Our rescue-robotics group maps indoor rubble arenas and looks for trapped people in them. We need a tracked search robot with a sensor mast and a separate front scanner, both kept level while the vehicle tilts.

1. Ten robots a year, built for our own experiments.
2. It must pass a 550 mm opening and be at most 820 mm long and 1,200 mm high, standing level. Aim for 30 kg. Two people lift it, so never above 40 kg.
3. At least 0.45 m/s on the flat. It must climb a 25° ramp and hold there with drive power cut. Each track's drive axle must take peaks of 25 N m.
4. Both scanners stay level up to 25° of roll and of pitch.
5. We supply the sensors. The mast scanner is 50 mm square, 160 g, and sits at least 600 mm up. The front scanner is 64 mm square, 212 g, with M3 holes on a 44 mm square. The camera weighs 35 g; its lens sits at least 700 mm up and turns 80° to either side, 25° down and 50° up. There are also five sonars, seven thermopiles, a compass and an inertial unit.
6. It carries our laptop, 330 x 233 mm, 2.2 kg.
7. 24 V supply, one hour at 200 W on average, charged in place.
8. An emergency stop halts both tracks and must not drop the mast.
9. Dry floors with dust and loose gravel.
10. Belts come off from the side without taking the vehicle apart. The central fuses can be reached with the mast in place.
11. At most €9,000 each in parts and outside work, without sensors and laptop.
12. The maker is a small machine shop with one assembler. No single tool may cost more than €1,500.

---

**What the ramp asks of a track**

I reckon with 35 kg, or 343 N. On 25° the slope takes 343 x sin 25° = 145 N, and I allow 51 N for drag. That is 98 N per belt. At the belt's 79.6 mm pitch radius each drive axle needs 7.8 N m.

Turning on the spot costs as much. With friction of 0.8 over 537.5 mm between axles, the turning moment is 0.8 x 343 x 0.5375 / 4 = 37 N m. If the cleats stood high across the whole belt, each track would push 131.5 mm from the middle and need 11.2 N m. I make them 12 mm high on the outer half only and 3 mm on the inner. The push moves out to 191 mm and the need falls to 7.7 N m. A drive rated at 12 N m covers both cases.

**A thin middle between wide belts**

The usual layout hangs a body between two narrow tracks, but a wide belly grounds on rubble. I put motors, batteries and drivers inside the belt loops instead. The belts can then be 227 mm wide, with only 36 mm between them, and the robot is 490 mm wide.

The two track modules hang on one upright plate, the spine, 20 mm thick. This leaves 8 mm to each belt, enough for the tracks' leads. Its risers carry the deck at 226 mm, above the belts.

**Where the motor fits**

A gearmotor on the axle's own line would be simplest. With gearhead, brake and encoder it is 176 mm long, and only 133 mm lies between the two rear wheels. So it lies across the frame ahead of the axle and drives it by 06B roller chain, 20 to 36 teeth.

The speed is 4,800 / 43 / 1.8 = 62 rpm, which gives 0.52 m/s. At 25 N m the chain pulls 25 / 0.0546 = 458 N. With a quarter lost in gears and chain, the motor must give 0.43 N m, against 0.30 N m at its 150 W rating. That takes about 11.5 A against 8 A rated, close to the driver's 12 A limit, so the motor's maker must confirm such peaks before release.

The rear axle is 20 mm C45 steel in two 6004 bearings. If the robot lands on one rear wheel at 3 g, 1,030 N acts 35 mm from the bearing's middle, which gives 46 MPa, or 138 MPa if the keyway's notch triples it, against 305 MPa yield.

**Belts that come off sideways**

Guide ribs and teeth stand 5 mm into the wheels. To lift the belt over both rims, the front axle must come back by π x 5 = 15.7 mm, so I give it 18 mm, and 6 mm forward for tension. Two blocks slide in grooved brackets, one jack screw pushes a bar between them, and two long bolts clamp the stack. All are reached from the side, with the slotted panel off.

The eight wheels are acetal, which weighs about half as much as aluminium. Polyethylene strips carry the belt between them. The cleats are cured onto the bought belt in a small press mould, the only mould in the design. Bolted cleats would pierce the belt's cords.

**Keeping two scanners level**

A fixed front scanner, corrected in software, would be cheaper. But even with its scan plane 0.5 m up, it would see the floor 1.1 m ahead at 25°. Each scanner therefore stands on its own roll joint with a pitch joint above it. Each joint is a bus servo whose bracket runs on the horn and on an idler opposite.

For the mast I estimate 1.4 kg above the roll joint, with its centre at most 0.3 m up. At the 30° end of travel on level ground that needs 1.4 x 9.81 x 0.3 x 0.5 = 2.1 N m, against 2.4 N m rated. On a 25° side slope it could lean 55° and need 3.4 N m for a moment, within the servo's 8 N m peak. If the joints stood on the deck, the centre would be 0.17 m further away and the need would be 3.2 N m. So a 165 mm post lifts them. Pitch carries less, at a shorter lever, on the same servo.

In front, 0.4 kg at 0.17 m and 35° needs 0.4 N m of 1.1 N m. The camera's tilt needs 0.08 x 9.81 x 0.1 = 0.08 N m of 0.45 N m, and its pan no more.

**Keeping the mast from ringing**

The cleats lie 49.2 mm apart, so at 517 mm/s they strike at 10.5 Hz. The upright is a 40 mm square tube with 2 mm walls and 30 mm lightening holes. It stands on a 5 mm head plate. I estimate its sway at 21 Hz with the servos taken as rigid, which is still to be tested. That is twice the strike rate, so a second harmonic can excite it: if it rings, the tube and head plate must be stiffened.

**Stopping without dropping**

Cutting all power at the stop button would be simplest, but unpowered servos let the mast sink. Either of the two stop buttons therefore opens both drive contactors, and spring brakes hold the tracks. The servos keep their power but lose their commands, so they stand still. For switching off, a fork on each levelling horn comes to rest on a rubber pad.

Each of the two 25.2 V, 7 Ah packs feeds one track, and the electronics draw on both through diodes. Together they hold 353 Wh.

**Making ten a year**

Most plates and brackets are laser-cut, and folded where needed, in 6061 and 5052 aluminium. This keeps the outside work cheap. Milling is left mainly for the bearing arms, bulkheads, spine and tensioner. Chain guards, driver lids and cable ducts are sintered in nylon, because ten or twenty a year cannot pay for a mould. Wheels, discs and axles are turned. Gearmotors, servos, packs, converters, chain, belts and bearings are bought.

**Leads**

Three leads per track pass a grommet in the inner plate, rise beside the spine and enter the deck through a printed hoop. The front's leads run in a duct under the deck, 23 mm above the low half of the left belt's cleats. Mast leads run inside the post, loop behind both joints and go on through the head plate.

**Assembly and service**

Each track module is built on the bench: motor, pinion and driver on the inner plate, then both axles, the chain, floor and roof. Both modules are bolted to the spine, and the belts slide on. Deck, post, electronics, mast and front stack follow, and the laptop shelf goes on last. Four screws free the shelf and four more the hatch below it, which opens 199 x 306 mm over the central fuses.

**Check against the brief**

- Size: met, 732 x 490 x 1,072 mm, within 820 x 550 x 1,200 mm.
- Mass: the 30 kg aim is missed. I estimate 34.4 kg, under the 40 kg limit, still to be weighed. Saving 4.4 kg would mean lighter belts and plates throughout: can you accept 34.4 kg, or shall I work that out before release?
- Speed: met, 0.52 m/s at the motor's rated speed, against 0.45 m/s.
- Ramp: the drive torque is met, 7.8 of 12 N m. Grip, tipping and the brakes' hold are to be tested.
- 25 N m peaks: to be tested. By calculation the chain takes 458 of 8,900 N, and the keys press their hubs with 125 MPa on the axle and 154 MPa on the pinion, of 276 and 305 MPa yield; the wheels' screws, the gearhead and the cleats' bond are still open.
- Levelling: the travel is met, ±30° on the mast, ±35° roll and ±45° pitch in front, against 25°. How closely the scanners stay level on the move is to be tested.
- Sensor heights: met. The mast scanner's base is at 660 mm and the lens at 830 mm, against 600 and 700 mm. The five sonars, seven thermopiles, compass and inertial unit have their mounts.
- Camera travel: met, 90° to either side, 30° down and 60° up, against 80°, 25° and 50°.
- Laptop: met; the 390 x 326 mm shelf takes its 330 x 233 mm.
- Running time: met by calculation, 353 / 200 = 1.8 h if both tracks share the work. Hard use of one track empties its pack first. Charging in place is met.
- Emergency stop: to be tested. One latching button faces up behind the shelf, where the laptop hides it from the front. A second therefore faces up just ahead of the deck, in series with the first.
- Dust and gravel: to be tested. Track floors and roofs are closed and the chain is guarded, but the servos have no seals, and the side panels' 8.5 mm slots let small gravel in. If the test shows harm, both need covers.
- Belts and fuses: met, the belts with 2.3 mm of axle travel to spare. Changing a battery is slow, with thirteen panel screws and four at its strap.
- Cost and tool limit: not costed. Laser-cut plate, brushed motors, printed covers and a single mould serve them. Quotes must be set against €9,000 and €1,500 before release.

design.py (build123d, millimetres) builds the pieces and their assembly, and ends with product, the parts list, where each made piece names the folder of its shop programs. Its other words: bodies: what moves as one, the first standing still; joins: how the copies of a body hold; joints: a tree, each at 0 in the pose drawn; couples: gears, screws, belts and cables; rolls: how it runs on the floor; cables: drawn only; order: each copy with the way it comes from, and how far; show: about six seconds of the product at work; along: threaded on before the wire is fixed; yearly: how many are made in a year; spec: the ratings, loads, sizes and flows of such a product; drives: what moves each axis; tools: tool points with their payload. Part 1 of 5:

FILE: design.py
"""Tracked search robot with a levelled sensor mast and a levelled front scanner. x forward, y to its left, z up."""

import math
from collections import defaultdict
from functools import cache
from typing import NamedTuple

from build123d import *


# All threads in metal go in with medium thread locker
# Threads: ISO 262 coarse pitch and ISO 273 clearance hole; heads of ISO 4762, 7380 and 10642 as diameter, height, key
PITCH = {2: 0.4, 2.5: 0.45, 3: 0.5, 4: 0.7, 5: 0.8, 6: 1}
CLEAR = {2: 2.4, 2.5: 2.9, 3: 3.4, 4: 4.5, 5: 5.5, 6: 6.6}
CAP_HEAD = {2: (3.8, 2, 1.5), 2.5: (4.5, 2.5, 2), 3: (5.5, 3, 2.5), 4: (7, 4, 3), 5: (8.5, 5, 4), 6: (10, 6, 5)}
BUTTON_HEAD = {2.5: (4.7, 1.4, 1.5), 3: (5.7, 1.65, 2), 4: (7.6, 2.2, 2.5), 5: (9.5, 2.75, 3)}
SUNK_HEAD = {3: (6.72, 1.86, 2), 4: (8.96, 2.48, 2.5), 5: (11.2, 3.1, 3), 6: (13.44, 3.72, 4)}
HEX_HEAD = {6: (10, 4)}  # ISO 4017: across flats, height
CLINCH = {2.5: (4.2, 6.3, 1.5), 3: (4.2, 6.3, 1.5), 4: (5.4, 7.9, 2)}  # self-clinching nuts and standoffs: hole, body, height
RIVET_NUT, INSERT = (5, 7), (6, 8)  # M3 blind rivet nut as set, and M5 heat-set insert: hole, length
LEAD = 0.5  # lead-in on seats and shaft ends
SLIP = 0.04  # off a shaft that slides into its hub
FLOAT = (0.03, 0.5)  # the seat of a floating bearing is so much wider and deeper
PRESS = 0.02  # off the seat of a bearing or dowel
BOARD_T = 1.6
SEAM = 0.6  # between the halves of a bought case

# Belts. A track has its own frame: x forward, y through the belt's runs, z outward from the robot's middle.
BELT_PITCH, BELT_TEETH, WHEEL_TEETH = 25, 63, 20
PITCH_R = WHEEL_TEETH * BELT_PITCH / math.tau
AXLE_X = (BELT_TEETH - WHEEL_TEETH) * BELT_PITCH / 4
WHEEL_R, BELT_T, BELT_W, BELT_IN = 77.5, 7.5, 227, 18
TRACK_MID = BELT_IN + BELT_W / 2
TOOTH_ROOT, TOOTH_TIP, TOOTH_H = 13, 6, 5
RIB_ROOT, RIB_TIP, RIB_AT = 6, 2.4, 7  # guide rib, as high as the teeth, with flanks of 20 degrees; its place from the wheel's back
BELT_WEB = 4  # between the two rows of teeth
CLEATS, CLEAT_W, CLEAT_H, CLEAT_LOW = 32, 12, 12, 3
CLEAT_RISE, CLEAT_RAMP, CLEAT_NOSE = 112, 20, 12
CLEAT_ROOT, CLEAT_LAND = 2, 0.8  # a fillet runs out on the belt at either side, to the mould's thinnest edge
RIGHT, LEFT = -1, 1
CLEAT_PHASE = {RIGHT: 25, LEFT: 31}
AXLE_Z = WHEEL_R + BELT_T + CLEAT_H

# Wheels
WHEEL_W, WHEEL_BACK, RECESS_D = 36, 198, 114
NOTCH_R, NOTCH_AT = 7.5, 79
GROOVE_W, GROOVE_FLOOR, GROOVE_DEPTH = 7, 3, 5.5
RIM_HOLES, RIM_HOLE_R, RIM_HOLE_D, RIM_HOLE_DEPTH = 12, 65, 3, 8
RIM_CORES, RIM_CORE_R, RIM_CORE_D, RIM_CORE_DEPTH = 30, 64.5, 10, 26  # drilled from the back for lightness
REAR_WEB, FRONT_WEB, REAR_WEB_BORE = (0, 12), (6, 14), 72
DISC_D, DISC_T, DISC_SEAT = 96, 4, 9
DISC_HOLE_D, DISC_HOLE_R, DISC_BOLT_R, DISC_BOLTS = 20, 30, 43, 6
HUB_D, HUB_L, HUB_NOSE_D, HUB_NOSE_L, HUB_BORE_L = 36, 20, 26, 1, 18
BEARING_FACE = WHEEL_BACK + DISC_SEAT - HUB_L
# Pins keep the notches of an axle's two wheels in line
REAR_PIN, REAR_PIN_ANGLE, REAR_PIN_SOCKET, REAR_PIN_PRESS = (4, 10), 15, (4.1, 3), 0.05
FRONT_PIN, FRONT_PIN_AT, FRONT_KEYWAY = (3, 10), 2, (3.175, 32.5)  # from the web's back; width and reach of a 1/8 inch keyway

# Rear axle in two bearings 6004, keys to DIN 6885 A
REAR_BEARING = (20, 27, 42, 12)  # bore, inner ring, outside, width
REAR_AXLE_D, REAR_AXLE_END, COLLAR_L = 25, BEARING_FACE + HUB_BORE_L - 0.5 - TRACK_MID, 5  # a collar behind each bearing, and a waist between them
AXLE_KEY, AXLE_KEY_SEAT, KEYWAY_END = (6, 14), 3.5, 12.5
AXLE_KEY_AT = REAR_AXLE_END - 9
AXLE_TAP = 16
ARM_T, ARM_BOSS_D, ARM_BORE, ARM_BOLT, ARM_WINDOW_D, ARM_WINDOW_X = 15, 54, 37, 20, 34, 46
BUTT_TAP, DOWEL_D, DOWEL_L, DOWEL_SOCKET = 14, 5, 12, (5.1, 8)

# Hollow front axle in two bearings 6810
FRONT_BEARING = (50, 55, 65, 7)
TUBE_BORE, TUBE_D, TUBE_THREAD, TUBE_PITCH, TUBE_RUN_OUT = 43, 53, 48, 1.5, 3
TUBE_WAIST = 47
RING_D, RING_T, RING_BEVEL, RING_NOSE_D, RING_L, RING_PIN_R, RING_PIN_D = 68, 3, 1.5, 55, 8, 30.5, 3
RING_RELIEF = (48.5, 2)  # counterbore, which keeps the nut off the thread's run-out
TUBE_END = WHEEL_BACK + FRONT_WEB[1] + RING_L - TRACK_MID
SLEEVE_D, SLEEVE_FLANGE_D, SLEEVE_FLANGE_T = 55, 64, 3
SLEEVE_SEAT, SLEEVE_L = (WHEEL_BACK + face - BEARING_FACE for face in FRONT_WEB)

# Track frame
BOX_REAR, BOX_FRONT, BOX_H = -184, 172, 123
BOX_MID, BOX_L = (BOX_REAR + BOX_FRONT) / 2, BOX_FRONT - BOX_REAR
INNER_AT, INNER_T = 29, 4
PANEL_AT, PANEL_T = 215, 6
BULKHEAD_T, BULKHEAD_IN = 8, INNER_AT + INNER_T
BULKHEAD_X = (BOX_L - BULKHEAD_T) / 2
SIDE_WINDOWS, MIDDLE_WINDOW, JACK_RIB = [(60, 24, 92), (193, 14, 88)], (64, 100), 20  # in the bulkheads: place, width, height; the front one has a rib across
EDGE_TAP, INNER_SCREWS = 10, (-48, -22, 22, 48)
ARM_AT = BEARING_FACE - ARM_T / 2 - TRACK_MID
PAN_T, PAN_L, PAN_FLANGE, PAN_EDGE = 1.5, 388, 16, 209
PAN_SCREWS, PAN_LIP = (90, 173), 8
STRIP_W, STRIP_H, STRIP_AT, STRIP_RAMP, STRIP_WEB, STRIP_BORE = 12, WHEEL_R - TOOTH_H - BOX_H / 2 - PAN_T, 71, (12, 4), 4, 8
STRIP_SCREWS, STRIP_GROWTH = [k * BULKHEAD_X / 2 for k in range(-2, 3)], 1.5  # the middle screw locates a strip; at the others it grows and shrinks in slots
SLOTS, SLOT_PITCH, SLOT_W, SLOT_L = 22, 15, 8.5, 100
PANEL_H, PANEL_ROW = BOX_H + 2 * PAN_T, 55
PANEL_LOW_X, PANEL_HIGH_X, PANEL_END_Y = (-144, -72, 0, 72, 144), (-112, 112), (-45, -15, 15, 45)
SPINE_BOLTS = [(-98, 40), (-84, -40), (134, 40), (148, -40)]
INNER_WINDOWS, INNER_WINDOW, LEAD_HOLE = [(-24, -36), (-24, 36)], (92, 30), (-30, 0)
DRIVER_X, DRIVER_SIZE, DRIVER_STANDOFF = 74, (84, 60), 8
LID_SIZE, LID_WALL, LID_EAR, LID_BOLT, LID_MOUTH = (94, 70, 47), 2, (12, 3), 41, (22, 31)  # over the driver; its mouth's diameter and height
BOARD_EDGE = 4.5  # from a board's edge to its screws

# Tensioner: two blocks slide on tongues in their brackets; one jack screw pushes the bar between them, and two bolts clamp all five.
# The outer block's bearing locates the axle, and the inner block's floats
TAKE_UP, SLACKEN = 6, 18  # travel of the front axle, forward and back; ribs and teeth pass over the rims from pi x 5 = 15.7 back
BLOCK_T, BLOCK_D, BLOCK_BORE, BLOCK_NECK, BLOCK_R = 10, 74, 61, 44, 8
TONGUE_L, TONGUE_W, TONGUE_H, GUIDE_DEPTH = 45, 24, 3.5, 4
CLAMP_Y, CLAMP_EDGE = 43, 7  # the bolts pass between wheel and bulkhead
CLAMP_X = BOX_FRONT + SLACKEN + CLAMP_EDGE
BRACKET_L, BRACKET_H, BRACKET_T, BRACKET_NOSE, BRACKET_BOLT, BRACKET_DOWEL = 52, 2 * (CLAMP_Y + CLAMP_EDGE), 12, (14, 44), 21, 32
BRACKET_LIGHT = (30, 26, 18)  # lightening holes: place, diameter
BAR_T, BAR_WEB, BAR_R, BAR_PLAY, JACK_L = 12, 14, 6, 0.1, 40
BRACKET_AT = BEARING_FACE - BLOCK_T - BRACKET_T / 2 - TRACK_MID

# Gearmotor and roller chain 06B-1 (ISO 606): 4800 rpm through 43:1 and 36:20 give 62 rpm and 0.52 m/s
CHAIN_PITCH, ROLLER_D, CHAIN_INSIDE, CHAIN_OUTSIDE, CHAIN_PINS, CHAIN_H, CHAIN_LINKS = 9.525, 6.35, 5.72, 11, 13.5, 8.2, 54
CHAIN_JOINT, CHAIN_CLIP, JOINT_AT = 3.3, (17, 7, 0.8), 14  # the connecting link's pins are so much longer, toward the spine; its spring clip; its first roller
PINION_TEETH, SPROCKET_TEETH, SPROCKET_T, SPROCKET_AT, SPROCKET_BORE = 20, 36, 5, 17, 22
SPROCKET_BOLT_R, SPROCKET_TAP, SPROCKET_LIGHTS = 16, 8.5, (35, 22)  # lightening holes: radius of their ring, diameter
PINION_LIGHTS = (20.5, 9)
SEAT_R, TIP_RISE, TOOTH_RELIEF = 3.25, 2.2, (1.2, 4.7)  # roller seat, tooth height over the pitch polygon, and the chamfer at either side: deep, long
_free = CHAIN_LINKS - (PINION_TEETH + SPROCKET_TEETH) / 2
CHAIN_CENTRES = CHAIN_PITCH / 4 * (_free + math.sqrt(_free**2 - 8 * ((SPROCKET_TEETH - PINION_TEETH) / math.tau) ** 2))
MOTOR_X = CHAIN_CENTRES - AXLE_X
MOTOR_STAGES = [(52, 72), (42, 71), (45, 22), (32, 11)]  # gearhead, motor, brake, encoder: diameter, length
MOTOR_PILOT, MOTOR_BOLT_R, MOTOR_SHAFT_D = (32, 3), 22.5, 12
MOTOR_PLATE, MOTOR_CLAMPS, MOTOR_SLIDE = (48, 94, 4), (26, 78), (-1, 3.5)  # the plate slides to set the chain; its nuts face the slotted panel
MOTOR_STUD = (5, 16)  # flush on the chain's side of the inner plate
MOTOR_FACE = BULKHEAD_IN + MOTOR_PLATE[2]
PINION_HUB_D, PINION_HUB_L, PINION_KEY, PINION_KEY_SEAT, PINION_KEYWAY = 28, 11, (4, 14), 2.5, 7.8
MOTOR_SHAFT_L = MOTOR_FACE - SPROCKET_AT + PINION_HUB_L
DRUM_D, DRUM_BORE, DRUM_WAIST, DRUM_HEAD = 42, 17, 27, 13  # the inner disc's drum, which carries the sprocket on a pilot
DRUM_END = 2 * TRACK_MID - BEARING_FACE - SPROCKET_AT - SPROCKET_T
GUARD_AT, GUARD_GAP, GUARD_T, GUARD_H, GUARD_BOLT, OIL_HOLE = 6, 8, 1.5, 18, (24, -12), (6, 9)  # its floor lies 12 from the chain's middle; the oil hole's diameter and height
GUARD_CUP, HORN_L, HORN_GAP, IDLER_GAP = 3, 29, 2.5, 1  # the guard's cup over the pinion's hub; the inner plate's horns round the rear wheel, and its gap to the front one

# Battery pack under each track's roof, 75 above the floor
BATTERY, BATTERY_FOAM = (132, 42, 70), (6, 4)  # foam: free, squeezed
STRAP_T, STRAP_W, STRAP_FOOT, STRAP_BOLT, STRAP_LIP = 2, 40, 20, (79, 12), (30, 16)

# Deck
DECK_Z, DECK_T, DECK_W = 226, 3, 400
DECK_FRONT, DECK_REAR, DECK_NOSE, DECK_TAIL = 300, -302, 56, 50
DECK_SCREWS_X, DECK_SCREWS_Y = (241, 200, -236, -254), 5
DUCT_Y, DUCT_X, DUCT_W, DUCT_H, DUCT_WALL, DUCT_END = 54, (-122, 150), 38, 15, 2, 32  # from grommet to grommet, and so far beyond each
DUCT_EARS, DUCT_EAR, DUCT_BOLT, DRAIN_D = (-108, 14, 136), (11, 3), 24, 4
TRACK_HOLE, SIGNAL_HOLE, FRONT_HOLE, GROMMET_D, SMALL_GROMMET_D = (-124, 0), (DUCT_X[0], DUCT_Y), (DUCT_X[1], DUCT_Y), 28, 18
CLIP_W, CLIP_WAY = 28, (22, 9)  # on the drivers' lids

# Spine, in a track's frame
SPINE_T, SPINE_TOP, SPINE_BOTTOM, SPINE_NOSE = 20, 66, -58, 335
SPINE_SLOPE, SPINE_FACE, SPINE_BAR = 272, (-14, 40), 9
RISERS, RISER_W, RISER_H = (-234, 50, 220), 58, DECK_Z - DECK_T - AXLE_Z
SPINE_POSTS, SPINE_BOSS, SPINE_R = (-234, -91, 50, 141, 220), (30, 22), 5.5
SPINE_RELIEF = (-180, SPINE_TOP + 1)  # behind and below this corner the tail is thinner, and carries the chain guards
CROSS_TUBE_D, CROSS_SEAT, CROSS_SPIGOT, CROSS_PRESS = 16, 1.5, (10, 4), 0.04  # pressed into the spine, and seated in the inner plate
CROSS_TUBE_L = INNER_AT + CROSS_SEAT - SPINE_T / 2
HOOP_X, HOOP_SIZE, HOOP_WALL, HOOP_FLOOR, HOOP_BOLTS = -140, (126, 31, 51), 1.5, (86, 3), (8, 22)
HOOP_ROOF, HOOP_MOUTH = 40, 7  # the roof begins here, and ahead of the floor the walls begin this high

# Shelf
CHANNEL_X, CHANNEL_Y, CHANNEL_H, CHANNEL_FLANGE, CHANNEL_T, CHANNEL_R = (-252, 22), 198, 87, 22, 2, 3
CHANNEL_MID, CHANNEL_L = sum(CHANNEL_X) / 2, CHANNEL_X[1] - CHANNEL_X[0]
CHANNEL_BOLT = (70, 13)
SHELF_Z, SHELF_T, SHELF_W, SHELF_FRONT = DECK_Z + CHANNEL_H, 2, 390, 24
SHELF_WINDOWS, SHELF_WINDOW = [(-70, -72), (-70, 72)], (50, 120)
SERVICE_X, SERVICE_WINDOW = -187, (156, 264)  # in shelf and pad; it airs the laptop
BOW_W, BOW_T, BOW_R, BOW_Y, BOW_TIP, BOW_X, BOW_BOLT = 45, 2, 32, 194, 134, -2, (13, 144)
ANTENNA_Y, ANTENNA_H, NOTCH_W, NOTCH_END, NOTCH_FLARE = 152, 145, 20, -18, 14
PAD_X, PAD_SIZE = -157, (254, 330, 22)
LAPTOP_X, LAPTOP_SIZE, LAPTOP_BASE, LAPTOP_LID = -169, (233, 330), (20, 26), 7
TAPE_SIZE, TAPE_AT = (150, 25, 3), (-149, 146)  # hook-and-loop tape under the laptop

# Electronics under their cover
COVER_X, COVER_Y, COVER_H, COVER_LIP, COVER_T = (-288, -38), 162, 56, (25, 24), 1.5
COVER_FOOT, COVER_BOLT = (-250, -70, 175), (70, 170)  # from, to, edge
COVER_VENTS, COVER_VENT, COVER_VENT_PITCH = (-160, 9), (5, 26), 16  # middle and count in each side
COVER_SLITS, COVER_SLIT = [(-260, 25), (-260, 40)], (40, 2)  # at the rear of each side
MAST_OUTLET, LAPTOP_OUTLET = (-88, 0), (-88, 36)
HATCH_X, HATCH_Y, HATCH_CORNER, HATCH_TONGUE = (-279, -80), 153, 16, (-112, -25, 61)  # open over every fuse and plug; the tongue, which stays, holds both outlets
HATCH_LAP, HATCH_FRONT, HATCH_BOLT_X, HATCH_BOLT_Y = 5, -68, (-277, -74), 151
PANEL_Z, PANEL_HOLE, PANEL_Y = 30, 22.5, {"Main switch": 40, "Charging socket": -42}  # IEC 60947-5-1
STOP_INLET, STOP_INLET_D = (76, 40), 10  # for the stop button's lead, in the rear wall
BUTTON_X, BUTTON_Z, BUTTON_SHEET, BUTTON_W = -328, 44, 2.5, 44  # the rear stop button faces up behind the shelf
BUTTON_WALL, BUTTON_FOOT, BUTTON_BOLTS = DECK_REAR - 3, -272, [(-295, -14), (-295, 14)]
FRONT_BUTTON_BOLTS = [(DECK_FRONT + DECK_REAR - x, y) for x, y in BUTTON_BOLTS]  # the front one has the same bracket, turned about
POWER_AT, POWER_SIZE, CONTROL_AT, CONTROL_SIZE, DECK_STANDOFF = (-214, 98), (136, 104), (-214, -102), (132, 92), 10
CONVERTER_AT, CONVERTER_SIZE, LOGIC_AT, LOGIC_SIZE, CONVERTER_EAR = (-188, -6), (74, 74, 32), (-68, 0), (44, 44, 20), 5
RADIO_AT, RADIO_SIZE, HUB_AT, HUB_SIZE, UNIT_BOLTS = (-74, -109), (90, 64, 20), (-64, 112), (90, 44, 20), (60, 24)

# Sockets on the boards and units
DRIVER_SOCKETS = {"motor": (-27, 0), "power": (28, 0), "signal": (38, 0), "feedback": (-2, 25.5)}
POWER_SOCKETS = {"right battery": (-54, -33), "left battery": (-54, 33), "right switch": (-36, -42), "left switch": (-36, 42), "right drive": (56, -12), "left drive": (56, 12),
                 "converter": (56, 0), "logic converter": (-58, 8), "charge": (-58, -8), "stop": (-14, -14), "front stop": (44, -38), "contactor": (2, -14)}
CONTROL_SOCKETS = {"mast roll": (-2, 32), "mast pitch": (16, 32), "camera servos": (34, 32), "front servos": (52, 32), "converter": (26, -3), "logic converter": (-52, 32),
                   "right driver": (14, -18), "left driver": (46, -18), "compass": (14, -39), "head sensors": (30, -39), "post sensors": (46, -39),
                   "contactor": (-26, -39), "usb": (-26, 46), "ranger": (-60, 14), "hub": (-60, 4), "radio": (-60, -6)}
HUB_PORTS, RADIO_PORTS, PORT_Z = [12 * k - 36 for k in range(7)], [20 * k - 30 for k in range(4)], 10  # in the side that faces back, under the hatch
EYE_SOCKETS = [(-4.3, 9), (4.3, 9)]

# Post and upright of square tube 40 x 2
TUBE, WALL = 40, 2
POST_X, POST_L = 50, 165
PLUG_W, PLUG_BORE, PLUG_FLOOR, PLUG_BOLT = 35.8, 25, 8, 7
POST_PLUG, UPRIGHT_PLUG = (46, (17, 39)), (20, (12,))  # height, rows of screws
POST_CABLE_HOLES, POST_CABLE_D = (62, 140), 22
CAP_W, CAP_T, CAP_R, CAP_BOLT, FLANGE_OPENING = 75, 4, 6, 31, 30
CAP_Z = DECK_Z + POST_L + 2 * CAP_T
UPRIGHT_X, UPRIGHT_L = -25, 417
LIGHT_D, LIGHT_PITCH, SIDE_HOLES, FACE_HOLES = 30, 50, (103, 6), (78, 7)  # first hole, count
PAN_Z = FACE_HOLES[0] + 2 * LIGHT_PITCH

# Sensor tabs and their boards
TAB_W, TAB_T, TAB_LEG, TAB_REACH, TAB_H, TAB_R, TAB_BOLTS = 40, 2.5, 38, 44, 51, 6, (12, 28)
TAB_LEVELS, POST_TAB_Z, REAR_TAB_Z, REAR_TAB_L = (59, UPRIGHT_L), 92, 63, 58
EYE_AT, REAR_EYE_AT, EYE_HOLE, EYE_BOLTS, EYE_STANDOFF = 19, 33, 9, (-11, 17), 6
EYE_BOARD, EYE_CAN = (18, 40), (8.2, 8)


class Servo(NamedTuple):
    """A bus servo about its output axis x, standing along z, with the brackets that it takes."""

    width: float
    top: float
    bottom: float
    flange: float  # half the depth over the mounting flanges
    face: float  # half the depth over the gear case
    horn: float  # half the depth over horn and idler
    horn_d: float
    ring: float  # radius of the horn's screws
    screw: float
    holes: tuple  # flange holes below the axis; the last takes the foot
    stand: float  # from the foot's underside to the axis
    reach: float  # from the axis to the top of the yoke
    yoke_w: float


MAST_SERVO = Servo(40, 13.5, 63, 17, 20, 24, 27, 11, 2.5, (6, 28, 50), 69, 31, 30)
FRONT_SERVO = Servo(35.6, 12, 48, 14.5, 17.5, 21, 22, 8, 2, (3, 20, 37), 54, 26, 25)
CAMERA_SERVO = Servo(32, 12.5, 39, 16, 18, 21.5, 21, 8, 2, (8, 16, 24, 30), 48, 93, 25)
SHEET, FLANGE_W, HOLE_INSET, CENTRE_HOLE = 2, 6, 3, 8
YOKE_ROW, YOKE_SLOT = 10, (8, 2.5)  # holes and a slot, so far below a yoke's top
# When the power is off, a fork on each levelling horn comes to rest on a rubber pad behind the servo
STOPS = {MAST_SERVO: (35, 32, 5), FRONT_SERVO: (32, 48, 3)}  # the pad's distance from the axis, the angle at which the fork meets it, the fork's thickness
STOP_D, STOP_T, STOP_POST, STOP_BEARING, SADDLE_EAR, SADDLE_EDGE, PRONG_TIP = 22, 6, 10, 45, 4, 4.5, 5
BUMPER, BUMPER_AT, BUMPER_EAR = (8, 3), (19.5, 22.5), (10, 27)  # catches a camera link at 35 degrees down
LINK_HOLES, LINK_HOLE_D, LINK_R, LINK_BOLT = (22, 44.5, 67), 10, 4, (8, 7)
TILT_OFFSET, TILT_RISE, CRADLE_X = 14, 26.5, (-21, 13)
CRADLE_R = 4  # the legs' upper front corners clear the tilt horn and its idler

# Head
HEAD_Z, HEAD_T = CAP_Z + 2 * (MAST_SERVO.stand + MAST_SERVO.reach), 5  # so thick, the upright sways at twice the rate at which the cleats strike
HEAD_OUTLINE = [(88, 30), (52, 30), (40, 45), (22, 45), (12, 30), (-50, 30)]
HEAD_PILLARS, PILLAR_L = [(31, -37), (31, 37), (POST_X, 0)], 55
HEAD_CABLE_HOLE = (23, 16)  # in the plate's wide part
SCANNER_X, SCANNER_W, SCANNER_BODY, SCANNER_D, SCANNER_H, SCANNER_BOLT = 38, 50, 44, 44, 77, 20
CARRIER_T, CARRIER_R, CARRIER_BACK, CARRIER_TAB, CARRIER_NOTCH = 1.5, 68, 26, (50, 30), (28, 12)
CARRIER_HOLES = [(35, -34), (35, 34)]
SONAR_ANGLES, SONAR_Z, SONAR_BOARD, SONAR_BOLT, SONAR_STANDOFF = (-90, -45, 0, 45, 90), 16.5, (46, 22), (20.5, 8), 5
BARREL_D, BARREL_L, BARREL_PITCH = 16, 19, 26
CAMERA_SIZE, LENS_D, LENS_L = (69, 30, 14), 30, 8

# Front stack
FRONT_X, CAGE_X, CAGE_W, CAGE_T, CAGE_PILLARS, CAGE_GAPS = 211, (-75, 40), 70, 2, (64, 56), (20, 35)
IMU_SIZE, IMU_FLANGE, IMU_BOLTS = (56, 48, 22), 4, (47, 39)
MOUNT_W, MOUNT_T, RANGER_BOLTS = 62, 4, 44
RANGER_STEPS, RANGER_WINDOW, RANGER_CAP = [(64, 17), (59, 22), (53, 5)], (44, 32), (51, 7, 55, 13)

# Compass housing
COMPASS_AT, COMPASS_W, COMPASS_H, COMPASS_WALL, COMPASS_R = (215, 125), 68, 23, 3, 5
COMPASS_EAR, COMPASS_BOLT, COMPASS_LID_BOLT, COMPASS_LID, COMPASS_CROWN = (14, 36), 40, 28, 2, (63, 17, 1.5)
COMPASS_BOARD, COMPASS_BOSS = (30, 11), 8  # side, screws from its middle


# ---------------------------------------------------------------- features that many pieces share
def polar(radius, count, start=0):
    return [(radius * math.cos(a), radius * math.sin(a)) for a in (math.radians(start + 360 * k / count) for k in range(count))]


def corners(length, width, x=0, y=0):
    return [(x + i * length / 2, y + j * width / 2) for i in (-1, 1) for j in (-1, 1)]


def board_bolts(size, x=0, y=0):
    return corners(size[0] - 2 * BOARD_EDGE, size[1] - 2 * BOARD_EDGE, x, y)


def both_sides(half):
    """An outline from its half at +y."""
    return [*half, *[(x, -y) for x, y in reversed(half)]]


def both_sides_of_z(half):
    return [*half, *[(-x, z) for x, z in reversed(half)]]


def drill(plane, points, d, depth=None):
    with Locations(*[plane.location * Pos(*p) for p in points]):
        Hole(d / 2, depth)


def tap(plane, points, d, depth):
    """A blind thread, with its core hole three pitches deeper."""
    drill(plane, points, d, depth)
    drill(plane, points, d - PITCH[d], depth + 3 * PITCH[d])


def sink(plane, points, d):
    with Locations(*[plane.location * Pos(*p) for p in points]):
        CounterSinkHole(CLEAR[d] / 2, SUNK_HEAD[d][0] / 2, counter_sink_angle=90)


def turned(*points):
    """The half section of a round piece about z, from (radius, z) corners."""
    with BuildSketch(Plane.XZ) as section:
        Polygon(*points, align=None)
    return section.sketch


def folded(plane, points, thickness, radius):
    """The section of a bent sheet, from the corners of its middle line and the inside radius."""
    with BuildSketch(plane) as section:
        with BuildLine():
            FilletPolyline(*points, radius=radius + thickness / 2)
        trace(line_width=thickness)
    return section.sketch


def side_plane(angle, distance):
    """Upright, facing outward at that angle about z; its y is up."""
    return Plane(Rot(0, 0, angle) * Plane.YZ.offset(distance).location)


ON_FLOOR = (Align.CENTER, Align.CENTER, Align.MIN)
HANGING = (Align.CENTER, Align.CENTER, Align.MAX)


# ---------------------------------------------------------------- belts and wheels
def belt_station(run, radius):
    """The place so far along the belt's pitch line from the top of the rear wheel; its y points outward."""
    half = BELT_TEETH * BELT_PITCH / 2
    laps, run = divmod(run, half)
    wrapped = math.degrees(max(run - 2 * AXLE_X, 0) / PITCH_R)
    return Rot(0, 0, 180 * laps) * Pos(min(run - AXLE_X, AXLE_X), 0) * Rot(0, 0, -wrapped) * Pos(0, radius)


@cache
def make_belt():
    row = WHEEL_BACK - TRACK_MID
    with BuildSketch() as inside:
        SlotCenterToCenter(2 * AXLE_X, 2 * WHEEL_R)
    with BuildPart() as belt:
        with BuildSketch() as teeth:
            with Locations(*[belt_station((k - WHEEL_TEETH / 4) * BELT_PITCH, WHEEL_R) for k in range(BELT_TEETH)]):
                Polygon((-TOOTH_ROOT / 2, 1), (-TOOTH_TIP / 2, -TOOTH_H), (TOOTH_TIP / 2, -TOOTH_H), (TOOTH_ROOT / 2, 1), align=None)
        extrude(teeth.sketch.moved(Pos(0, 0, row)), WHEEL_W, dir=(0, 0, 1))
        with BuildSketch(Plane.YZ) as rib:
            with Locations((WHEEL_R, row + RIB_AT)):
                Polygon(*both_sides([(1, RIB_ROOT / 2), (0, RIB_ROOT / 2), (-TOOTH_H, RIB_TIP / 2)]), align=None)
        sweep(rib.sketch, inside.wire())
        for start, end, thickness in ((row - 1, BELT_W / 2, BELT_T), (0, row - 1, BELT_WEB)):
            with BuildSketch(Plane.XY.offset(start)) as band:
                SlotCenterToCenter(2 * AXLE_X, 2 * (WHEEL_R + BELT_T))
                SlotCenterToCenter(2 * AXLE_X, 2 * (WHEEL_R + BELT_T - thickness), mode=Mode.SUBTRACT)
            extrude(band.sketch, end - start)
        mirror(about=Plane.XY)
    return belt.part


@cache
def make_cleat():
    """High on the belt's outer half, and low toward the robot's middle."""
    with BuildPart() as cleat:
        with BuildSketch(Plane.YZ):
            Polygon((0, 0), (BELT_W, 0), (BELT_W, CLEAT_LOW), (BELT_W - CLEAT_NOSE, CLEAT_H), (CLEAT_RISE + CLEAT_RAMP, CLEAT_H),
                    (CLEAT_RISE, CLEAT_LOW), (0, CLEAT_LOW), align=None)
        extrude(amount=CLEAT_W / 2, both=True)
        with BuildSketch(Plane.XZ):
            Rectangle(CLEAT_W + 2 * CLEAT_ROOT, CLEAT_LAND + CLEAT_ROOT, align=(Align.CENTER, Align.MIN))
            with Locations(*[(side * (CLEAT_W / 2 + CLEAT_ROOT), CLEAT_LAND + CLEAT_ROOT) for side in (-1, 1)]):
                Circle(CLEAT_ROOT, mode=Mode.SUBTRACT)
        extrude(amount=-BELT_W)
    return cleat.part


def toothed_rim(web, bore):
    """Rim and web of either wheel."""
    groove, recess = WHEEL_R - GROOVE_DEPTH, RECESS_D / 2
    with BuildPart() as wheel:
        revolve(turned((bore / 2, 0), (WHEEL_R, 0), (WHEEL_R, RIB_AT - GROOVE_W / 2), (groove, RIB_AT - GROOVE_FLOOR / 2),
                       (groove, RIB_AT + GROOVE_FLOOR / 2), (WHEEL_R, RIB_AT + GROOVE_W / 2), (WHEEL_R, WHEEL_W), (recess, WHEEL_W), (recess, web[1]),
                       (bore / 2 + LEAD, web[1]), (bore / 2, web[1] - LEAD)))
        if web[0]:
            drill(Plane.YX, [(0, 0)], RECESS_D, web[0])
        drill(Plane.XY, polar(NOTCH_AT, WHEEL_TEETH), 2 * NOTCH_R)
        drill(Plane.YX, polar(RIM_CORE_R, RIM_CORES, 90), RIM_CORE_D, RIM_CORE_DEPTH)
        drill(Plane.XY.offset(WHEEL_W), polar(RIM_HOLE_R, RIM_HOLES), RIM_HOLE_D, RIM_HOLE_DEPTH)
    return wheel.part


REAR_PIN_AT = polar(DISC_BOLT_R, 1, REAR_PIN_ANGLE)


@cache
def make_rear_wheel():
    with BuildPart() as wheel:
        add(toothed_rim(REAR_WEB, REAR_WEB_BORE))
        drill(Plane.XY.offset(REAR_WEB[1]), [(0, 0)], DISC_D, REAR_WEB[1] - DISC_SEAT)
        drill(Plane.XY, polar(DISC_BOLT_R, DISC_BOLTS), INSERT[0])
        drill(Plane.XY, REAR_PIN_AT, REAR_PIN[0] - REAR_PIN_PRESS)
    return wheel.part


@cache
def make_front_wheel():
    with BuildPart() as wheel:
        add(toothed_rim(FRONT_WEB, SLEEVE_D))
        Box(FRONT_KEYWAY[1], FRONT_KEYWAY[0], WHEEL_W, align=(Align.MIN, Align.CENTER, Align.MIN), mode=Mode.SUBTRACT)
    return wheel.part


@cache
def keyed_disc():
    """Hub and flange of either disc."""
    bore, rim, width = REAR_BEARING[0] / 2, DISC_D / 2 - SLIP, AXLE_KEY[0]
    with BuildPart() as disc:
        revolve(turned((0, HUB_BORE_L), (bore, HUB_BORE_L), (bore, LEAD), (bore + LEAD, 0), (HUB_NOSE_D / 2, 0), (HUB_NOSE_D / 2, HUB_NOSE_L),
                       (HUB_D / 2, HUB_NOSE_L), (HUB_D / 2, HUB_L), (rim - LEAD, HUB_L), (rim, HUB_L + LEAD), (rim, HUB_L + DISC_T), (0, HUB_L + DISC_T)))
        with BuildSketch():  # milled keyway with a round end
            SlotCenterPoint((KEYWAY_END / 2, 0), (KEYWAY_END, 0), width)
        extrude(amount=HUB_BORE_L, mode=Mode.SUBTRACT)
        drill(Plane.XY, polar(DISC_BOLT_R, DISC_BOLTS), CLEAR[5])
        drill(Plane.YX.offset(-HUB_L), [p[::-1] for p in REAR_PIN_AT], *REAR_PIN_SOCKET)
        sink(Plane.XY.offset(HUB_L + DISC_T), [(0, 0)], 6)
    return disc.part


SPROCKET_BOLTS = polar(SPROCKET_BOLT_R, DISC_BOLTS)
PILOT_R, PILOT_END = SPROCKET_BORE / 2 - SLIP / 2, DRUM_END + SPROCKET_T - LEAD
DRUM_TOP = [(PILOT_R - LEAD, PILOT_END), (PILOT_R, PILOT_END - LEAD), (PILOT_R, DRUM_END), (DRUM_D / 2, DRUM_END)]
DRUM_GROOVE = (HUB_L + DISC_T + 2, DRUM_END - DRUM_HEAD)


@cache
def make_inner_disc():
    """Without the six large holes, as it closes the chain's room"""
    face, (low, high) = HUB_L + DISC_T, DRUM_GROOVE
    with BuildPart() as disc:
        add(keyed_disc())
        revolve(turned((DRUM_BORE / 2, face), (DRUM_BORE / 2, PILOT_END), *DRUM_TOP, (DRUM_D / 2, high), (DRUM_WAIST / 2, high), (DRUM_WAIST / 2, low), (DRUM_D / 2, low), (DRUM_D / 2, face)))
        tap(Plane.XY.offset(DRUM_END), SPROCKET_BOLTS, 5, SPROCKET_TAP)
    return disc.part


@cache
def make_drive_disc():
    with BuildPart() as disc:
        add(keyed_disc())
        drill(Plane.XY, polar(DISC_HOLE_R, DISC_BOLTS, 180 / DISC_BOLTS), DISC_HOLE_D)
    return disc.part


REAR_SEAT_R, FRONT_SEAT_R = ((bearing[0] + PRESS / 2) / 2 for bearing in (REAR_BEARING, FRONT_BEARING))
REAR_AXLE_HALF = [(REAR_BEARING[0] / 2 - SLIP / 2 - LEAD, REAR_AXLE_END), (REAR_BEARING[0] / 2 - SLIP / 2, REAR_AXLE_END - LEAD),
                  (REAR_BEARING[0] / 2 - SLIP / 2, BEARING_FACE - TRACK_MID + LEAD), (REAR_SEAT_R, BEARING_FACE - TRACK_MID),
                  (REAR_SEAT_R, BEARING_FACE - TRACK_MID - REAR_BEARING[3]), (REAR_AXLE_D / 2, BEARING_FACE - TRACK_MID - REAR_BEARING[3])]
REAR_WAIST_END = REAR_AXLE_HALF[-1][1] - COLLAR_L


@cache
def make_rear_axle():
    with BuildPart() as axle:
        revolve(turned(*both_sides([(0, REAR_AXLE_END), *REAR_AXLE_HALF, (REAR_AXLE_D / 2, REAR_WAIST_END), (REAR_BEARING[0] / 2, REAR_WAIST_END)])))
        with BuildSketch(Plane.YZ.offset(REAR_BEARING[0] / 2 - AXLE_KEY_SEAT)):
            with Locations((0, AXLE_KEY_AT), (0, -AXLE_KEY_AT)):
                SlotOverall(AXLE_KEY[1], AXLE_KEY[0] - PRESS, rotation=90)
        extrude(amount=AXLE_KEY_SEAT, mode=Mode.SUBTRACT)
        for end in (Plane.XY, Plane.YX):
            tap(end.offset(REAR_AXLE_END), [(0, 0)], 6, AXLE_TAP)
    return axle.part


TUBE_STEP = TUBE_END - RING_L - TUBE_RUN_OUT
FRONT_AXLE_HALF = [(TUBE_THREAD / 2 - 1, TUBE_END), (TUBE_THREAD / 2, TUBE_END - 1), (TUBE_THREAD / 2, TUBE_STEP), (FRONT_BEARING[0] / 2 - SLIP, TUBE_STEP - 1),
                   (FRONT_BEARING[0] / 2 - SLIP, BEARING_FACE - TRACK_MID + LEAD), (FRONT_SEAT_R, BEARING_FACE - TRACK_MID),
                   (FRONT_SEAT_R, BEARING_FACE - TRACK_MID - FRONT_BEARING[3]), (TUBE_D / 2, BEARING_FACE - TRACK_MID - FRONT_BEARING[3])]
WAIST_END, FRONT_PIN_Z = FRONT_AXLE_HALF[-1][1] - COLLAR_L, WHEEL_BACK + FRONT_WEB[0] + FRONT_PIN_AT
FRONT_PIN_HOLES = [(0, end * (FRONT_PIN_Z - TRACK_MID)) for end in (-1, 1)]


@cache
def make_front_axle():
    with BuildPart() as axle:
        revolve(turned(*both_sides([(TUBE_BORE / 2, TUBE_END), *FRONT_AXLE_HALF, (TUBE_D / 2, WAIST_END), (TUBE_WAIST / 2, WAIST_END)])))
        drill(Plane.YZ.offset(TUBE_D / 2), FRONT_PIN_HOLES, FRONT_PIN[0] - PRESS, TUBE_D / 2)
    return axle.part


SLEEVE_STEP, SLEEVE_SPIGOT_R = SLEEVE_SEAT - SLEEVE_FLANGE_T, SLEEVE_D / 2 - 2 * SLIP
SLEEVE_PIN = ([(0, SLEEVE_SEAT + FRONT_PIN_AT)], FRONT_PIN[0] + 0.3)


@cache
def make_axle_sleeve():
    """It reaches through the wheel's web, so that the ring nut clamps metal only."""
    bore = FRONT_BEARING[0] / 2
    with BuildPart() as sleeve:
        revolve(turned((bore + LEAD, 0), (SLEEVE_D / 2, 0), (SLEEVE_D / 2, SLEEVE_STEP), (SLEEVE_FLANGE_D / 2, SLEEVE_STEP), (SLEEVE_FLANGE_D / 2, SLEEVE_SEAT),
                       (SLEEVE_SPIGOT_R, SLEEVE_SEAT), (SLEEVE_SPIGOT_R, SLEEVE_L - LEAD), (SLEEVE_SPIGOT_R - LEAD, SLEEVE_L), (bore, SLEEVE_L), (bore, LEAD)))
        drill(Plane.YZ.offset(SLEEVE_D / 2), *SLEEVE_PIN, SLEEVE_D / 2)
    return sleeve.part


RING_PINS = polar(RING_PIN_R, 2, 90)  # for a pin spanner


@cache
def make_ring_nut():
    with BuildPart() as nut:
        revolve(turned((TUBE_THREAD / 2, 0), (RING_D / 2, 0), (RING_D / 2, RING_T - RING_BEVEL), (RING_D / 2 - RING_BEVEL, RING_T), (RING_NOSE_D / 2, RING_T),
                       (RING_NOSE_D / 2, RING_L - LEAD), (RING_NOSE_D / 2 - LEAD, RING_L), (TUBE_THREAD / 2, RING_L)))
        drill(Plane.YX, [(0, 0)], *RING_RELIEF)
        drill(Plane.XY, RING_PINS, RING_PIN_D)
    return nut.part


def seat_size(bearing, floats):
    """Diameter and depth."""
    return (bearing[2] + FLOAT[0], bearing[3] + FLOAT[1]) if floats else (bearing[2] - PRESS, bearing[3])


def bearing_seat(bearing, thickness, bore, floats=False):
    """What is bored away for a bearing that goes in from above: seat, lead-in and the hole through its shoulder."""
    d, depth = seat_size(bearing, floats)
    seat, floor = d / 2, thickness - depth
    return turned((0, 0), (bore / 2, 0), (bore / 2, floor), (seat, floor), (seat, thickness - LEAD), (seat + LEAD, thickness), (0, thickness))


ARM_L = AXLE_X + BOX_REAR


@cache
def make_bearing_arm():
    with BuildPart() as arm:
        with BuildSketch():
            Circle(ARM_BOSS_D / 2)
            Rectangle(ARM_L, ARM_BOSS_D, align=(Align.MIN, Align.CENTER))
        extrude(amount=ARM_T)
        revolve(bearing_seat(REAR_BEARING, ARM_T, ARM_BORE), mode=Mode.SUBTRACT)
        drill(Plane.XY, [(ARM_WINDOW_X, 0)], ARM_WINDOW_D)
        butt = Plane.YZ.offset(ARM_L)
        tap(butt, [(y, ARM_T / 2) for y in (-ARM_BOLT, ARM_BOLT)], 6, BUTT_TAP)
        drill(butt, [(0, ARM_T / 2)], *DOWEL_SOCKET)
    return arm.part


BLOCK_TAIL = AXLE_X - CLAMP_X + CLAMP_EDGE
CLAMP_BOLTS = [(CLAMP_X - AXLE_X, side * CLAMP_Y) for side in (-1, 1)]


def tension_block(hole, floats):
    with BuildPart() as block:
        with BuildSketch() as outline:
            Circle(BLOCK_D / 2)
            Rectangle(BLOCK_TAIL, BLOCK_NECK, align=(Align.MAX, Align.CENTER))
            with Locations((CLAMP_X - AXLE_X, 0)):
                Rectangle(2 * CLAMP_EDGE, BRACKET_H)
            fillet([v for v in outline.vertices() if math.isclose(abs(v.Y), BLOCK_NECK / 2) and v.X > CLAMP_X - AXLE_X], BLOCK_R)
        extrude(amount=BLOCK_T)
        with BuildSketch():
            with Locations((TONGUE_L / 2 - BLOCK_TAIL, 0)):
                RectangleRounded(TONGUE_L, TONGUE_W - 2 * SLIP, 1)
        extrude(amount=-TONGUE_H)
        revolve(bearing_seat(FRONT_BEARING, BLOCK_T, BLOCK_BORE, floats), mode=Mode.SUBTRACT)
        drill(Plane.XY, CLAMP_BOLTS, hole)
    return block.part


@cache
def make_tension_block():
    return tension_block(CLEAR[6], floats=False)


@cache
def make_tapped_tension_block():
    return tension_block(6, floats=True)


BRACKET_SLOT_X = CLAMP_X - BOX_FRONT + (TAKE_UP - SLACKEN) / 2
BRACKET_LIGHTS = [(BRACKET_LIGHT[0], side * BRACKET_LIGHT[1]) for side in (-1, 1)]


@cache
def make_idler_bracket():
    """Faced on both sides, with a lead-in for the block."""
    with BuildPart() as bracket:
        with BuildSketch():
            Polygon(*both_sides([(BRACKET_L, BRACKET_NOSE[1] / 2), (BRACKET_L - BRACKET_NOSE[0], BRACKET_H / 2), (0, BRACKET_H / 2)]), align=None)
            with Locations(*[(BRACKET_SLOT_X, y) for _, y in CLAMP_BOLTS]):
                SlotCenterToCenter(TAKE_UP + SLACKEN, CLEAR[6], mode=Mode.SUBTRACT)
        extrude(amount=BRACKET_T)
        chamfer(bracket.faces().sort_by(Axis.Z)[-1].outer_wire().edges(), LEAD)
        drill(Plane.XY, BRACKET_LIGHTS, BRACKET_LIGHT[2])
        with Locations((0, 0, BRACKET_T)):
            Box(BRACKET_L, TONGUE_W, GUIDE_DEPTH, align=(Align.MIN, Align.CENTER, Align.MAX), mode=Mode.SUBTRACT)
        butt = Plane.ZY
        tap(butt, [(BRACKET_T / 2, y) for y in (-BRACKET_BOLT, BRACKET_BOLT)], 6, BUTT_TAP)
        drill(butt, [(BRACKET_T / 2, y) for y in (-BRACKET_DOWEL, BRACKET_DOWEL)], *DOWEL_SOCKET)
    return bracket.part


BAR_L = 2 * BRACKET_AT - BRACKET_T - BAR_PLAY
BAR_HOLES = [(y, BAR_T / 2) for _, y in CLAMP_BOLTS]


@cache
def make_tension_bar():
    """An H, whose posts lie round the clamp bolts, between the brackets."""
    with BuildPart() as bar:
        with BuildSketch() as outline:
            Rectangle(BAR_WEB, 2 * CLAMP_Y)
            with Locations((0, -CLAMP_Y), (0, CLAMP_Y)):
                Rectangle(BAR_L, BAR_T)
            fillet([v for v in outline.vertices() if abs(v.X) < BAR_WEB], BAR_R)
            chamfer([v for v in outline.vertices() if math.isclose(abs(v.X), BAR_L / 2)], LEAD)
        extrude(amount=BAR_T)
        drill(Plane.YZ, BAR_HOLES, CLEAR[6])
    return bar.part


# ---------------------------------------------------------------- chain drive
def sprocket_r(teeth):
    return CHAIN_PITCH / 2 / math.sin(math.pi / teeth)


def tip_r(teeth):
    return sprocket_r(teeth) * math.cos(math.pi / teeth) + TIP_RISE


def sprocket_teeth(teeth):
    """A gap on +x and at every pitch, midway between the least and the greatest gap of ISO 606."""
    step, seat_angle = 360 / teeth, 130 - 90 / teeth
    flank = ROLLER_D * (0.12 * (teeth + 2) + 0.008 * (teeth**2 + 180)) / 2
    here, outward = Vector(sprocket_r(teeth), 0), Vector(-1, 0).rotate(Axis.Z, -seat_angle / 2)
    foot, centre = here + outward * SEAT_R, here + outward * (SEAT_R + flank)
    swing = math.acos((tip_r(teeth) ** 2 + centre.length**2 - flank**2) / (2 * tip_r(teeth) * centre.length))
    top = (centre.normalized() * tip_r(teeth)).rotate(Axis.Z, -math.degrees(swing))
    below = lambda p: Vector(p.X, -p.Y)
    with BuildSketch() as outline:
        with BuildLine():
            for k in range(teeth):
                at = lambda p, more=0: p.rotate(Axis.Z, (k + more) * step)
                RadiusArc(at(below(top)), at(below(foot)), -flank)
                ThreePointArc(at(below(foot)), at(here - Vector(SEAT_R, 0)), at(foot))
                RadiusArc(at(foot), at(top), -flank)
                Line(at(top), at(below(top), 1))
        make_face()
    return outline.sketch


def toothed_disc(teeth):
    """Its teeth taper at either side, to lead them into the links."""
    (deep, long), tip = TOOTH_RELIEF, tip_r(teeth)
    with BuildPart() as disc:
        extrude(sprocket_teeth(teeth), SPROCKET_T, dir=(0, 0, 1))
        for face, inward in ((0, 1), (SPROCKET_T, -1)):
            revolve(turned((tip - long, face), (tip + long, face), (tip + long, face + 2 * inward * deep)), mode=Mode.SUBTRACT)
    return disc.part


@cache
def make_sprocket():
    with BuildPart() as sprocket:
        add(toothed_disc(SPROCKET_TEETH))
        drill(Plane.XY, [(0, 0)], SPROCKET_BORE)
        drill(Plane.XY, SPROCKET_BOLTS, CLEAR[5])
        drill(Plane.XY, polar(SPROCKET_LIGHTS[0], DISC_BOLTS, 180 / DISC_BOLTS), SPROCKET_LIGHTS[1])
    return sprocket.part


@cache
def make_pinion():
    with BuildPart() as pinion:
        add(toothed_disc(PINION_TEETH))
        drill(Plane.XY, polar(PINION_LIGHTS[0], DISC_BOLTS, 180 / DISC_BOLTS), PINION_LIGHTS[1])
        Cylinder(PINION_HUB_D / 2, PINION_HUB_L, align=HANGING)
        with Locations((0, 0, SPROCKET_T)):
            CounterSinkHole(MOTOR_SHAFT_D / 2, MOTOR_SHAFT_D / 2 + LEAD, counter_sink_angle=90)
        Box(PINION_KEYWAY, PINION_KEY[0], 4 * PINION_HUB_L, align=(Align.MIN, Align.CENTER, Align.CENTER), mode=Mode.SUBTRACT)
        drill(Plane.YZ.offset(PINION_HUB_D / 2), [(0, -PINION_HUB_L / 2)], 4, PINION_HUB_D / 2)
    return pinion.part


CHAIN_SLANT = math.degrees(math.asin((sprocket_r(SPROCKET_TEETH) - sprocket_r(PINION_TEETH)) / CHAIN_CENTRES))


def chain_rollers():
    """From the roller behind the rear axle over the top to the one ahead of the motor, and back below."""
    on_wheel, on_pinion = SPROCKET_TEETH * (90 + CHAIN_SLANT) / 360, PINION_TEETH * (90 - CHAIN_SLANT) / 360
    wheel = lambda k: Vector(-sprocket_r(SPROCKET_TEETH), 0).rotate(Axis.Z, -360 * k / SPROCKET_TEETH)
    pinion = lambda k: Vector(CHAIN_CENTRES, 0) + Vector(sprocket_r(PINION_TEETH), 0).rotate(Axis.Z, 360 * k / PINION_TEETH)
    half, run = CHAIN_LINKS // 2, pinion(on_pinion) - wheel(on_wheel)
    upper = [wheel(k) if k <= on_wheel else pinion(half - k) if half - k <= on_pinion else
             wheel(on_wheel) + run * ((k - on_wheel) / (half - on_wheel - on_pinion)) for k in range(half + 1)]
    return [*upper, *[Vector(p.X, -p.Y) for p in upper[-2:0:-1]]]

@cache
def make_chain():
    rollers = chain_rollers()
    with BuildPart() as chain:
        with BuildSketch(Plane.XY.offset(CHAIN_INSIDE / 2)):  # inner and outer plates as one band
            Polygon(*rollers[::-1], align=None)
            links = offset(amount=-CHAIN_H / 2, kind=Kind.INTERSECTION, mode=Mode.PRIVATE)
            offset(amount=CHAIN_H / 2, kind=Kind.INTERSECTION)
            add(links, mode=Mode.SUBTRACT)
        extrude(amount=(CHAIN_OUTSIDE - CHAIN_INSIDE) / 2)
        mirror(about=Plane.XY)
        with Locations(*rollers):
            Cylinder(ROLLER_D / 2, CHAIN_INSIDE)
            Cylinder(ROLLER_D / 4, CHAIN_PINS)
        first, second = rollers[JOINT_AT:JOINT_AT + 2]
        with Locations(first, second):
            Cylinder(ROLLER_D / 4, CHAIN_PINS / 2 + CHAIN_JOINT, align=HANGING)
        with BuildSketch(Plane.XY.offset(-CHAIN_OUTSIDE / 2)):
            with Locations((first + second) / 2):
                SlotOverall(*CHAIN_CLIP[:2], rotation=-CHAIN_SLANT)
        extrude(amount=-CHAIN_CLIP[2])
    return chain.part


GUARD_BOLTS = [(SPINE_POSTS[0], y) for y in GUARD_BOLT]  # staggered, so that the two guards' screws pass each other
GUARD_TAPS = [(x, side * y) for x, y in GUARD_BOLTS for side in (-1, 1)]


def round_chain(gap):
    """The outline that keeps this gap to the chain's pitch line."""
    big, small = sprocket_r(SPROCKET_TEETH) + gap, sprocket_r(PINION_TEETH) + gap
    with BuildSketch() as outline:
        with BuildLine():
            rear = CenterArc((0, 0), big, 90 - CHAIN_SLANT, 180 + 2 * CHAIN_SLANT)
            front = CenterArc((CHAIN_CENTRES, 0), small, CHAIN_SLANT - 90, 180 - 2 * CHAIN_SLANT)
            Line(rear @ 1, front @ 0)
            Line(front @ 1, rear @ 0)
        make_face()
    return outline.sketch


@cache
def make_chain_guard():
    """A tray on the spine; wheel and inner plate close its open side to within 5 mm. The chain is oiled from behind, between the belts."""
    cup = PINION_HUB_D / 2 + MOTOR_SLIDE[1] + 1
    with BuildPart() as guard:
        extrude(round_chain(GUARD_GAP + GUARD_T), GUARD_H, dir=(0, 0, 1))
        extrude(round_chain(GUARD_GAP).moved(Pos(0, 0, GUARD_T)), GUARD_H, dir=(0, 0, 1), mode=Mode.SUBTRACT)
        with Locations((CHAIN_CENTRES, 0)):
            Cylinder(cup + GUARD_T, GUARD_CUP, align=HANGING)
        drill(Plane.XY.offset(GUARD_T), [(CHAIN_CENTRES, 0)], 2 * cup, GUARD_CUP)
        drill(Plane.XY, [(x + AXLE_X, y) for x, y in GUARD_BOLTS], CLEAR[4])
        drill(Plane.ZY.offset(sprocket_r(SPROCKET_TEETH) + GUARD_GAP + GUARD_T), [(OIL_HOLE[1], 0)], OIL_HOLE[0], 2 * GUARD_T)
    return guard.part


def spacer(d, bore, length):
    with BuildPart() as tube:
        Cylinder(d / 2, length, align=ON_FLOOR)
        Hole(bore / 2)
    return tube.part


CROSS_SPIGOT_R = (CROSS_SPIGOT[0] + CROSS_PRESS) / 2
CROSS_TUBE_SIDE = [(CROSS_SPIGOT_R - LEAD, -CROSS_SPIGOT[1]), (CROSS_SPIGOT_R, LEAD - CROSS_SPIGOT[1]), (CROSS_SPIGOT_R, 0), (CROSS_TUBE_D / 2, 0)]


@cache
def make_cross_tube():
    with BuildPart() as tube:
        revolve(turned((0, -CROSS_SPIGOT[1]), *CROSS_TUBE_SIDE, (CROSS_TUBE_D / 2, CROSS_TUBE_L - LEAD), (CROSS_TUBE_D / 2 - LEAD, CROSS_TUBE_L), (0, CROSS_TUBE_L)))
        Hole(CLEAR[6] / 2)
    return tube.part


MOTOR_BOLTS = polar(MOTOR_BOLT_R, 4, 45)
MOTOR_SOCKETS = (130, 154)  # power; brake and encoder


@cache
def make_motor_plate():
    with BuildPart() as plate:
        with BuildSketch():
            RectangleRounded(*MOTOR_PLATE[:2], 6)
            with Locations(*corners(*MOTOR_CLAMPS, -sum(MOTOR_SLIDE) / 2)):
                SlotCenterToCenter(MOTOR_SLIDE[1] - MOTOR_SLIDE[0], CLEAR[5], mode=Mode.SUBTRACT)
        extrude(amount=MOTOR_PLATE[2])
        drill(Plane.XY, [(0, 0)], MOTOR_PILOT[0])
        sink(Plane.YX, MOTOR_BOLTS, 5)
    return plate.part


@cache
def make_gearmotor():
    with BuildPart() as motor:
        Cylinder(MOTOR_PILOT[0] / 2 - SLIP, MOTOR_PILOT[1], align=HANGING)
        z = 0
        for d, length in MOTOR_STAGES:
            with Locations((0, 0, z)):
                Cylinder(d / 2, length, align=ON_FLOOR)
            z += length
        with Locations(*[(MOTOR_STAGES[1][0] / 2, 0, at) for at in MOTOR_SOCKETS]):
            Box(12, 14, 14)
        drill(Plane.YX.offset(MOTOR_PILOT[1]), [(0, 0)], MOTOR_SHAFT_D + 0.1, 23.1)
        drill(Plane.YX, MOTOR_BOLTS, 5, 10)
    return motor.part


PINION_KEY_AT = (PINION_HUB_L + SPROCKET_T) / 2 - MOTOR_SHAFT_L


@cache
def make_gearmotor_shaft():
    with BuildPart() as shaft:
        with Locations((0, 0, -MOTOR_SHAFT_L)):
            Cylinder(MOTOR_SHAFT_D / 2 - 0.01, MOTOR_SHAFT_L + 20, align=ON_FLOOR)
        chamfer(shaft.edges().sort_by(Axis.Z)[0], LEAD)
        with BuildSketch(Plane.YZ.offset(MOTOR_SHAFT_D / 2 - PINION_KEY_SEAT)):
            with Locations((0, PINION_KEY_AT)):
                SlotOverall(PINION_KEY[1], PINION_KEY[0], rotation=90)
        extrude(amount=PINION_KEY_SEAT, mode=Mode.SUBTRACT)
    return shaft.part


# ---------------------------------------------------------------- track frame
BULKHEAD_TOP_HOLES = (*PAN_SCREWS, TRACK_MID - STRIP_AT, TRACK_MID + STRIP_AT)
BULKHEAD_EDGES = [  # each edge, and its tapped holes
    (Plane.ZY.offset(-BULKHEAD_IN), [(BULKHEAD_T / 2, y) for y in INNER_SCREWS]),
    (Plane.YZ.offset(PANEL_AT), [(y, BULKHEAD_T / 2) for y in PANEL_END_Y]),
    (Plane.ZX.offset(BOX_H / 2), [(BULKHEAD_T / 2, x) for x in BULKHEAD_TOP_HOLES]),
    (Plane.XZ.offset(BOX_H / 2), [(x, BULKHEAD_T / 2) for x in BULKHEAD_TOP_HOLES]),
]


REAR_DOWELS, FRONT_DOWELS = [(TRACK_MID + end * ARM_AT, 0) for end in (-1, 1)], corners(2 * BRACKET_AT, 2 * BRACKET_DOWEL, TRACK_MID)
ARM_BOLTS, BRACKET_BOLTS = corners(2 * ARM_AT, 2 * ARM_BOLT, TRACK_MID), corners(2 * BRACKET_AT, 2 * BRACKET_BOLT, TRACK_MID)


def bulkhead(bolts, dowels, windows):
    with BuildPart() as plate:
        with BuildSketch():
            with Locations((BULKHEAD_IN, 0)):
                Rectangle(PANEL_AT - BULKHEAD_IN, BOX_H, align=(Align.MIN, Align.CENTER))
            for at, size in [*[((x, 0), size) for x, *size in SIDE_WINDOWS], *windows]:
                with Locations(at):
                    RectangleRounded(*size, 6, mode=Mode.SUBTRACT)
        extrude(amount=BULKHEAD_T)
        drill(Plane.XY, bolts, CLEAR[6])
        drill(Plane.XY, dowels, DOWEL_D - PRESS)
        for edge, points in BULKHEAD_EDGES:
            tap(edge, points, 4, EDGE_TAP)
    return plate.part


@cache
def make_rear_bulkhead():
    return bulkhead(ARM_BOLTS, REAR_DOWELS, [((TRACK_MID, 0), MIDDLE_WINDOW)])


@cache
def make_front_bulkhead():
    width, height = MIDDLE_WINDOW[0], (MIDDLE_WINDOW[1] - JACK_RIB) / 2
    with BuildPart() as plate:
        add(bulkhead(BRACKET_BOLTS, FRONT_DOWELS, [((TRACK_MID, side * (JACK_RIB + height) / 2), (width, height)) for side in (-1, 1)]))
        drill(Plane.XY, [(TRACK_MID, 0)], 6)
    return plate.part


INNER_BOLTS = [(BOX_MID + end * BULKHEAD_X, y) for end in (-1, 1) for y in INNER_SCREWS]
MOTOR_STUDS, LID_BOLTS = corners(*MOTOR_CLAMPS, MOTOR_X), [(DRIVER_X, side * LID_BOLT) for side in (-1, 1)]
CROSS_SEAT_D = CROSS_TUBE_D + 0.2


@cache
def make_inner_plate():
    with BuildPart() as plate:
        with BuildSketch():
            with Locations((BOX_MID, 0)):
                Rectangle(BOX_L + BULKHEAD_T, BOX_H)
            with Locations((BOX_REAR, 0)):
                Rectangle(HORN_L, BOX_H, align=(Align.MAX, Align.CENTER))
            with Locations((-AXLE_X, 0)):
                Circle(WHEEL_R + HORN_GAP, mode=Mode.SUBTRACT)
            with Locations((AXLE_X - SLACKEN, 0)):
                Circle(WHEEL_R + IDLER_GAP, mode=Mode.SUBTRACT)
            with Locations(*INNER_WINDOWS):
                RectangleRounded(*INNER_WINDOW, 10, mode=Mode.SUBTRACT)
            with Locations((MOTOR_X + sum(MOTOR_SLIDE) / 2, 0)):
                SlotCenterToCenter(MOTOR_SLIDE[1] - MOTOR_SLIDE[0], MOTOR_PILOT[0], mode=Mode.SUBTRACT)
        extrude(amount=INNER_T)
        drill(Plane.XY, INNER_BOLTS, CLEAR[4])
        drill(Plane.XY, SPINE_BOLTS, CLEAR[6])
        drill(Plane.YX, [p[::-1] for p in SPINE_BOLTS], CROSS_SEAT_D, CROSS_SEAT)
        drill(Plane.XY, [LEAD_HOLE], GROMMET_D)
        drill(Plane.XY, MOTOR_STUDS, MOTOR_STUD[0])
        drill(Plane.XY, board_bolts(DRIVER_SIZE, DRIVER_X), CLINCH[3][0])
        drill(Plane.XY, LID_BOLTS, 3)
    return plate.part


LID_MOUTH_FACE = side_plane(180, LID_SIZE[0] / 2)
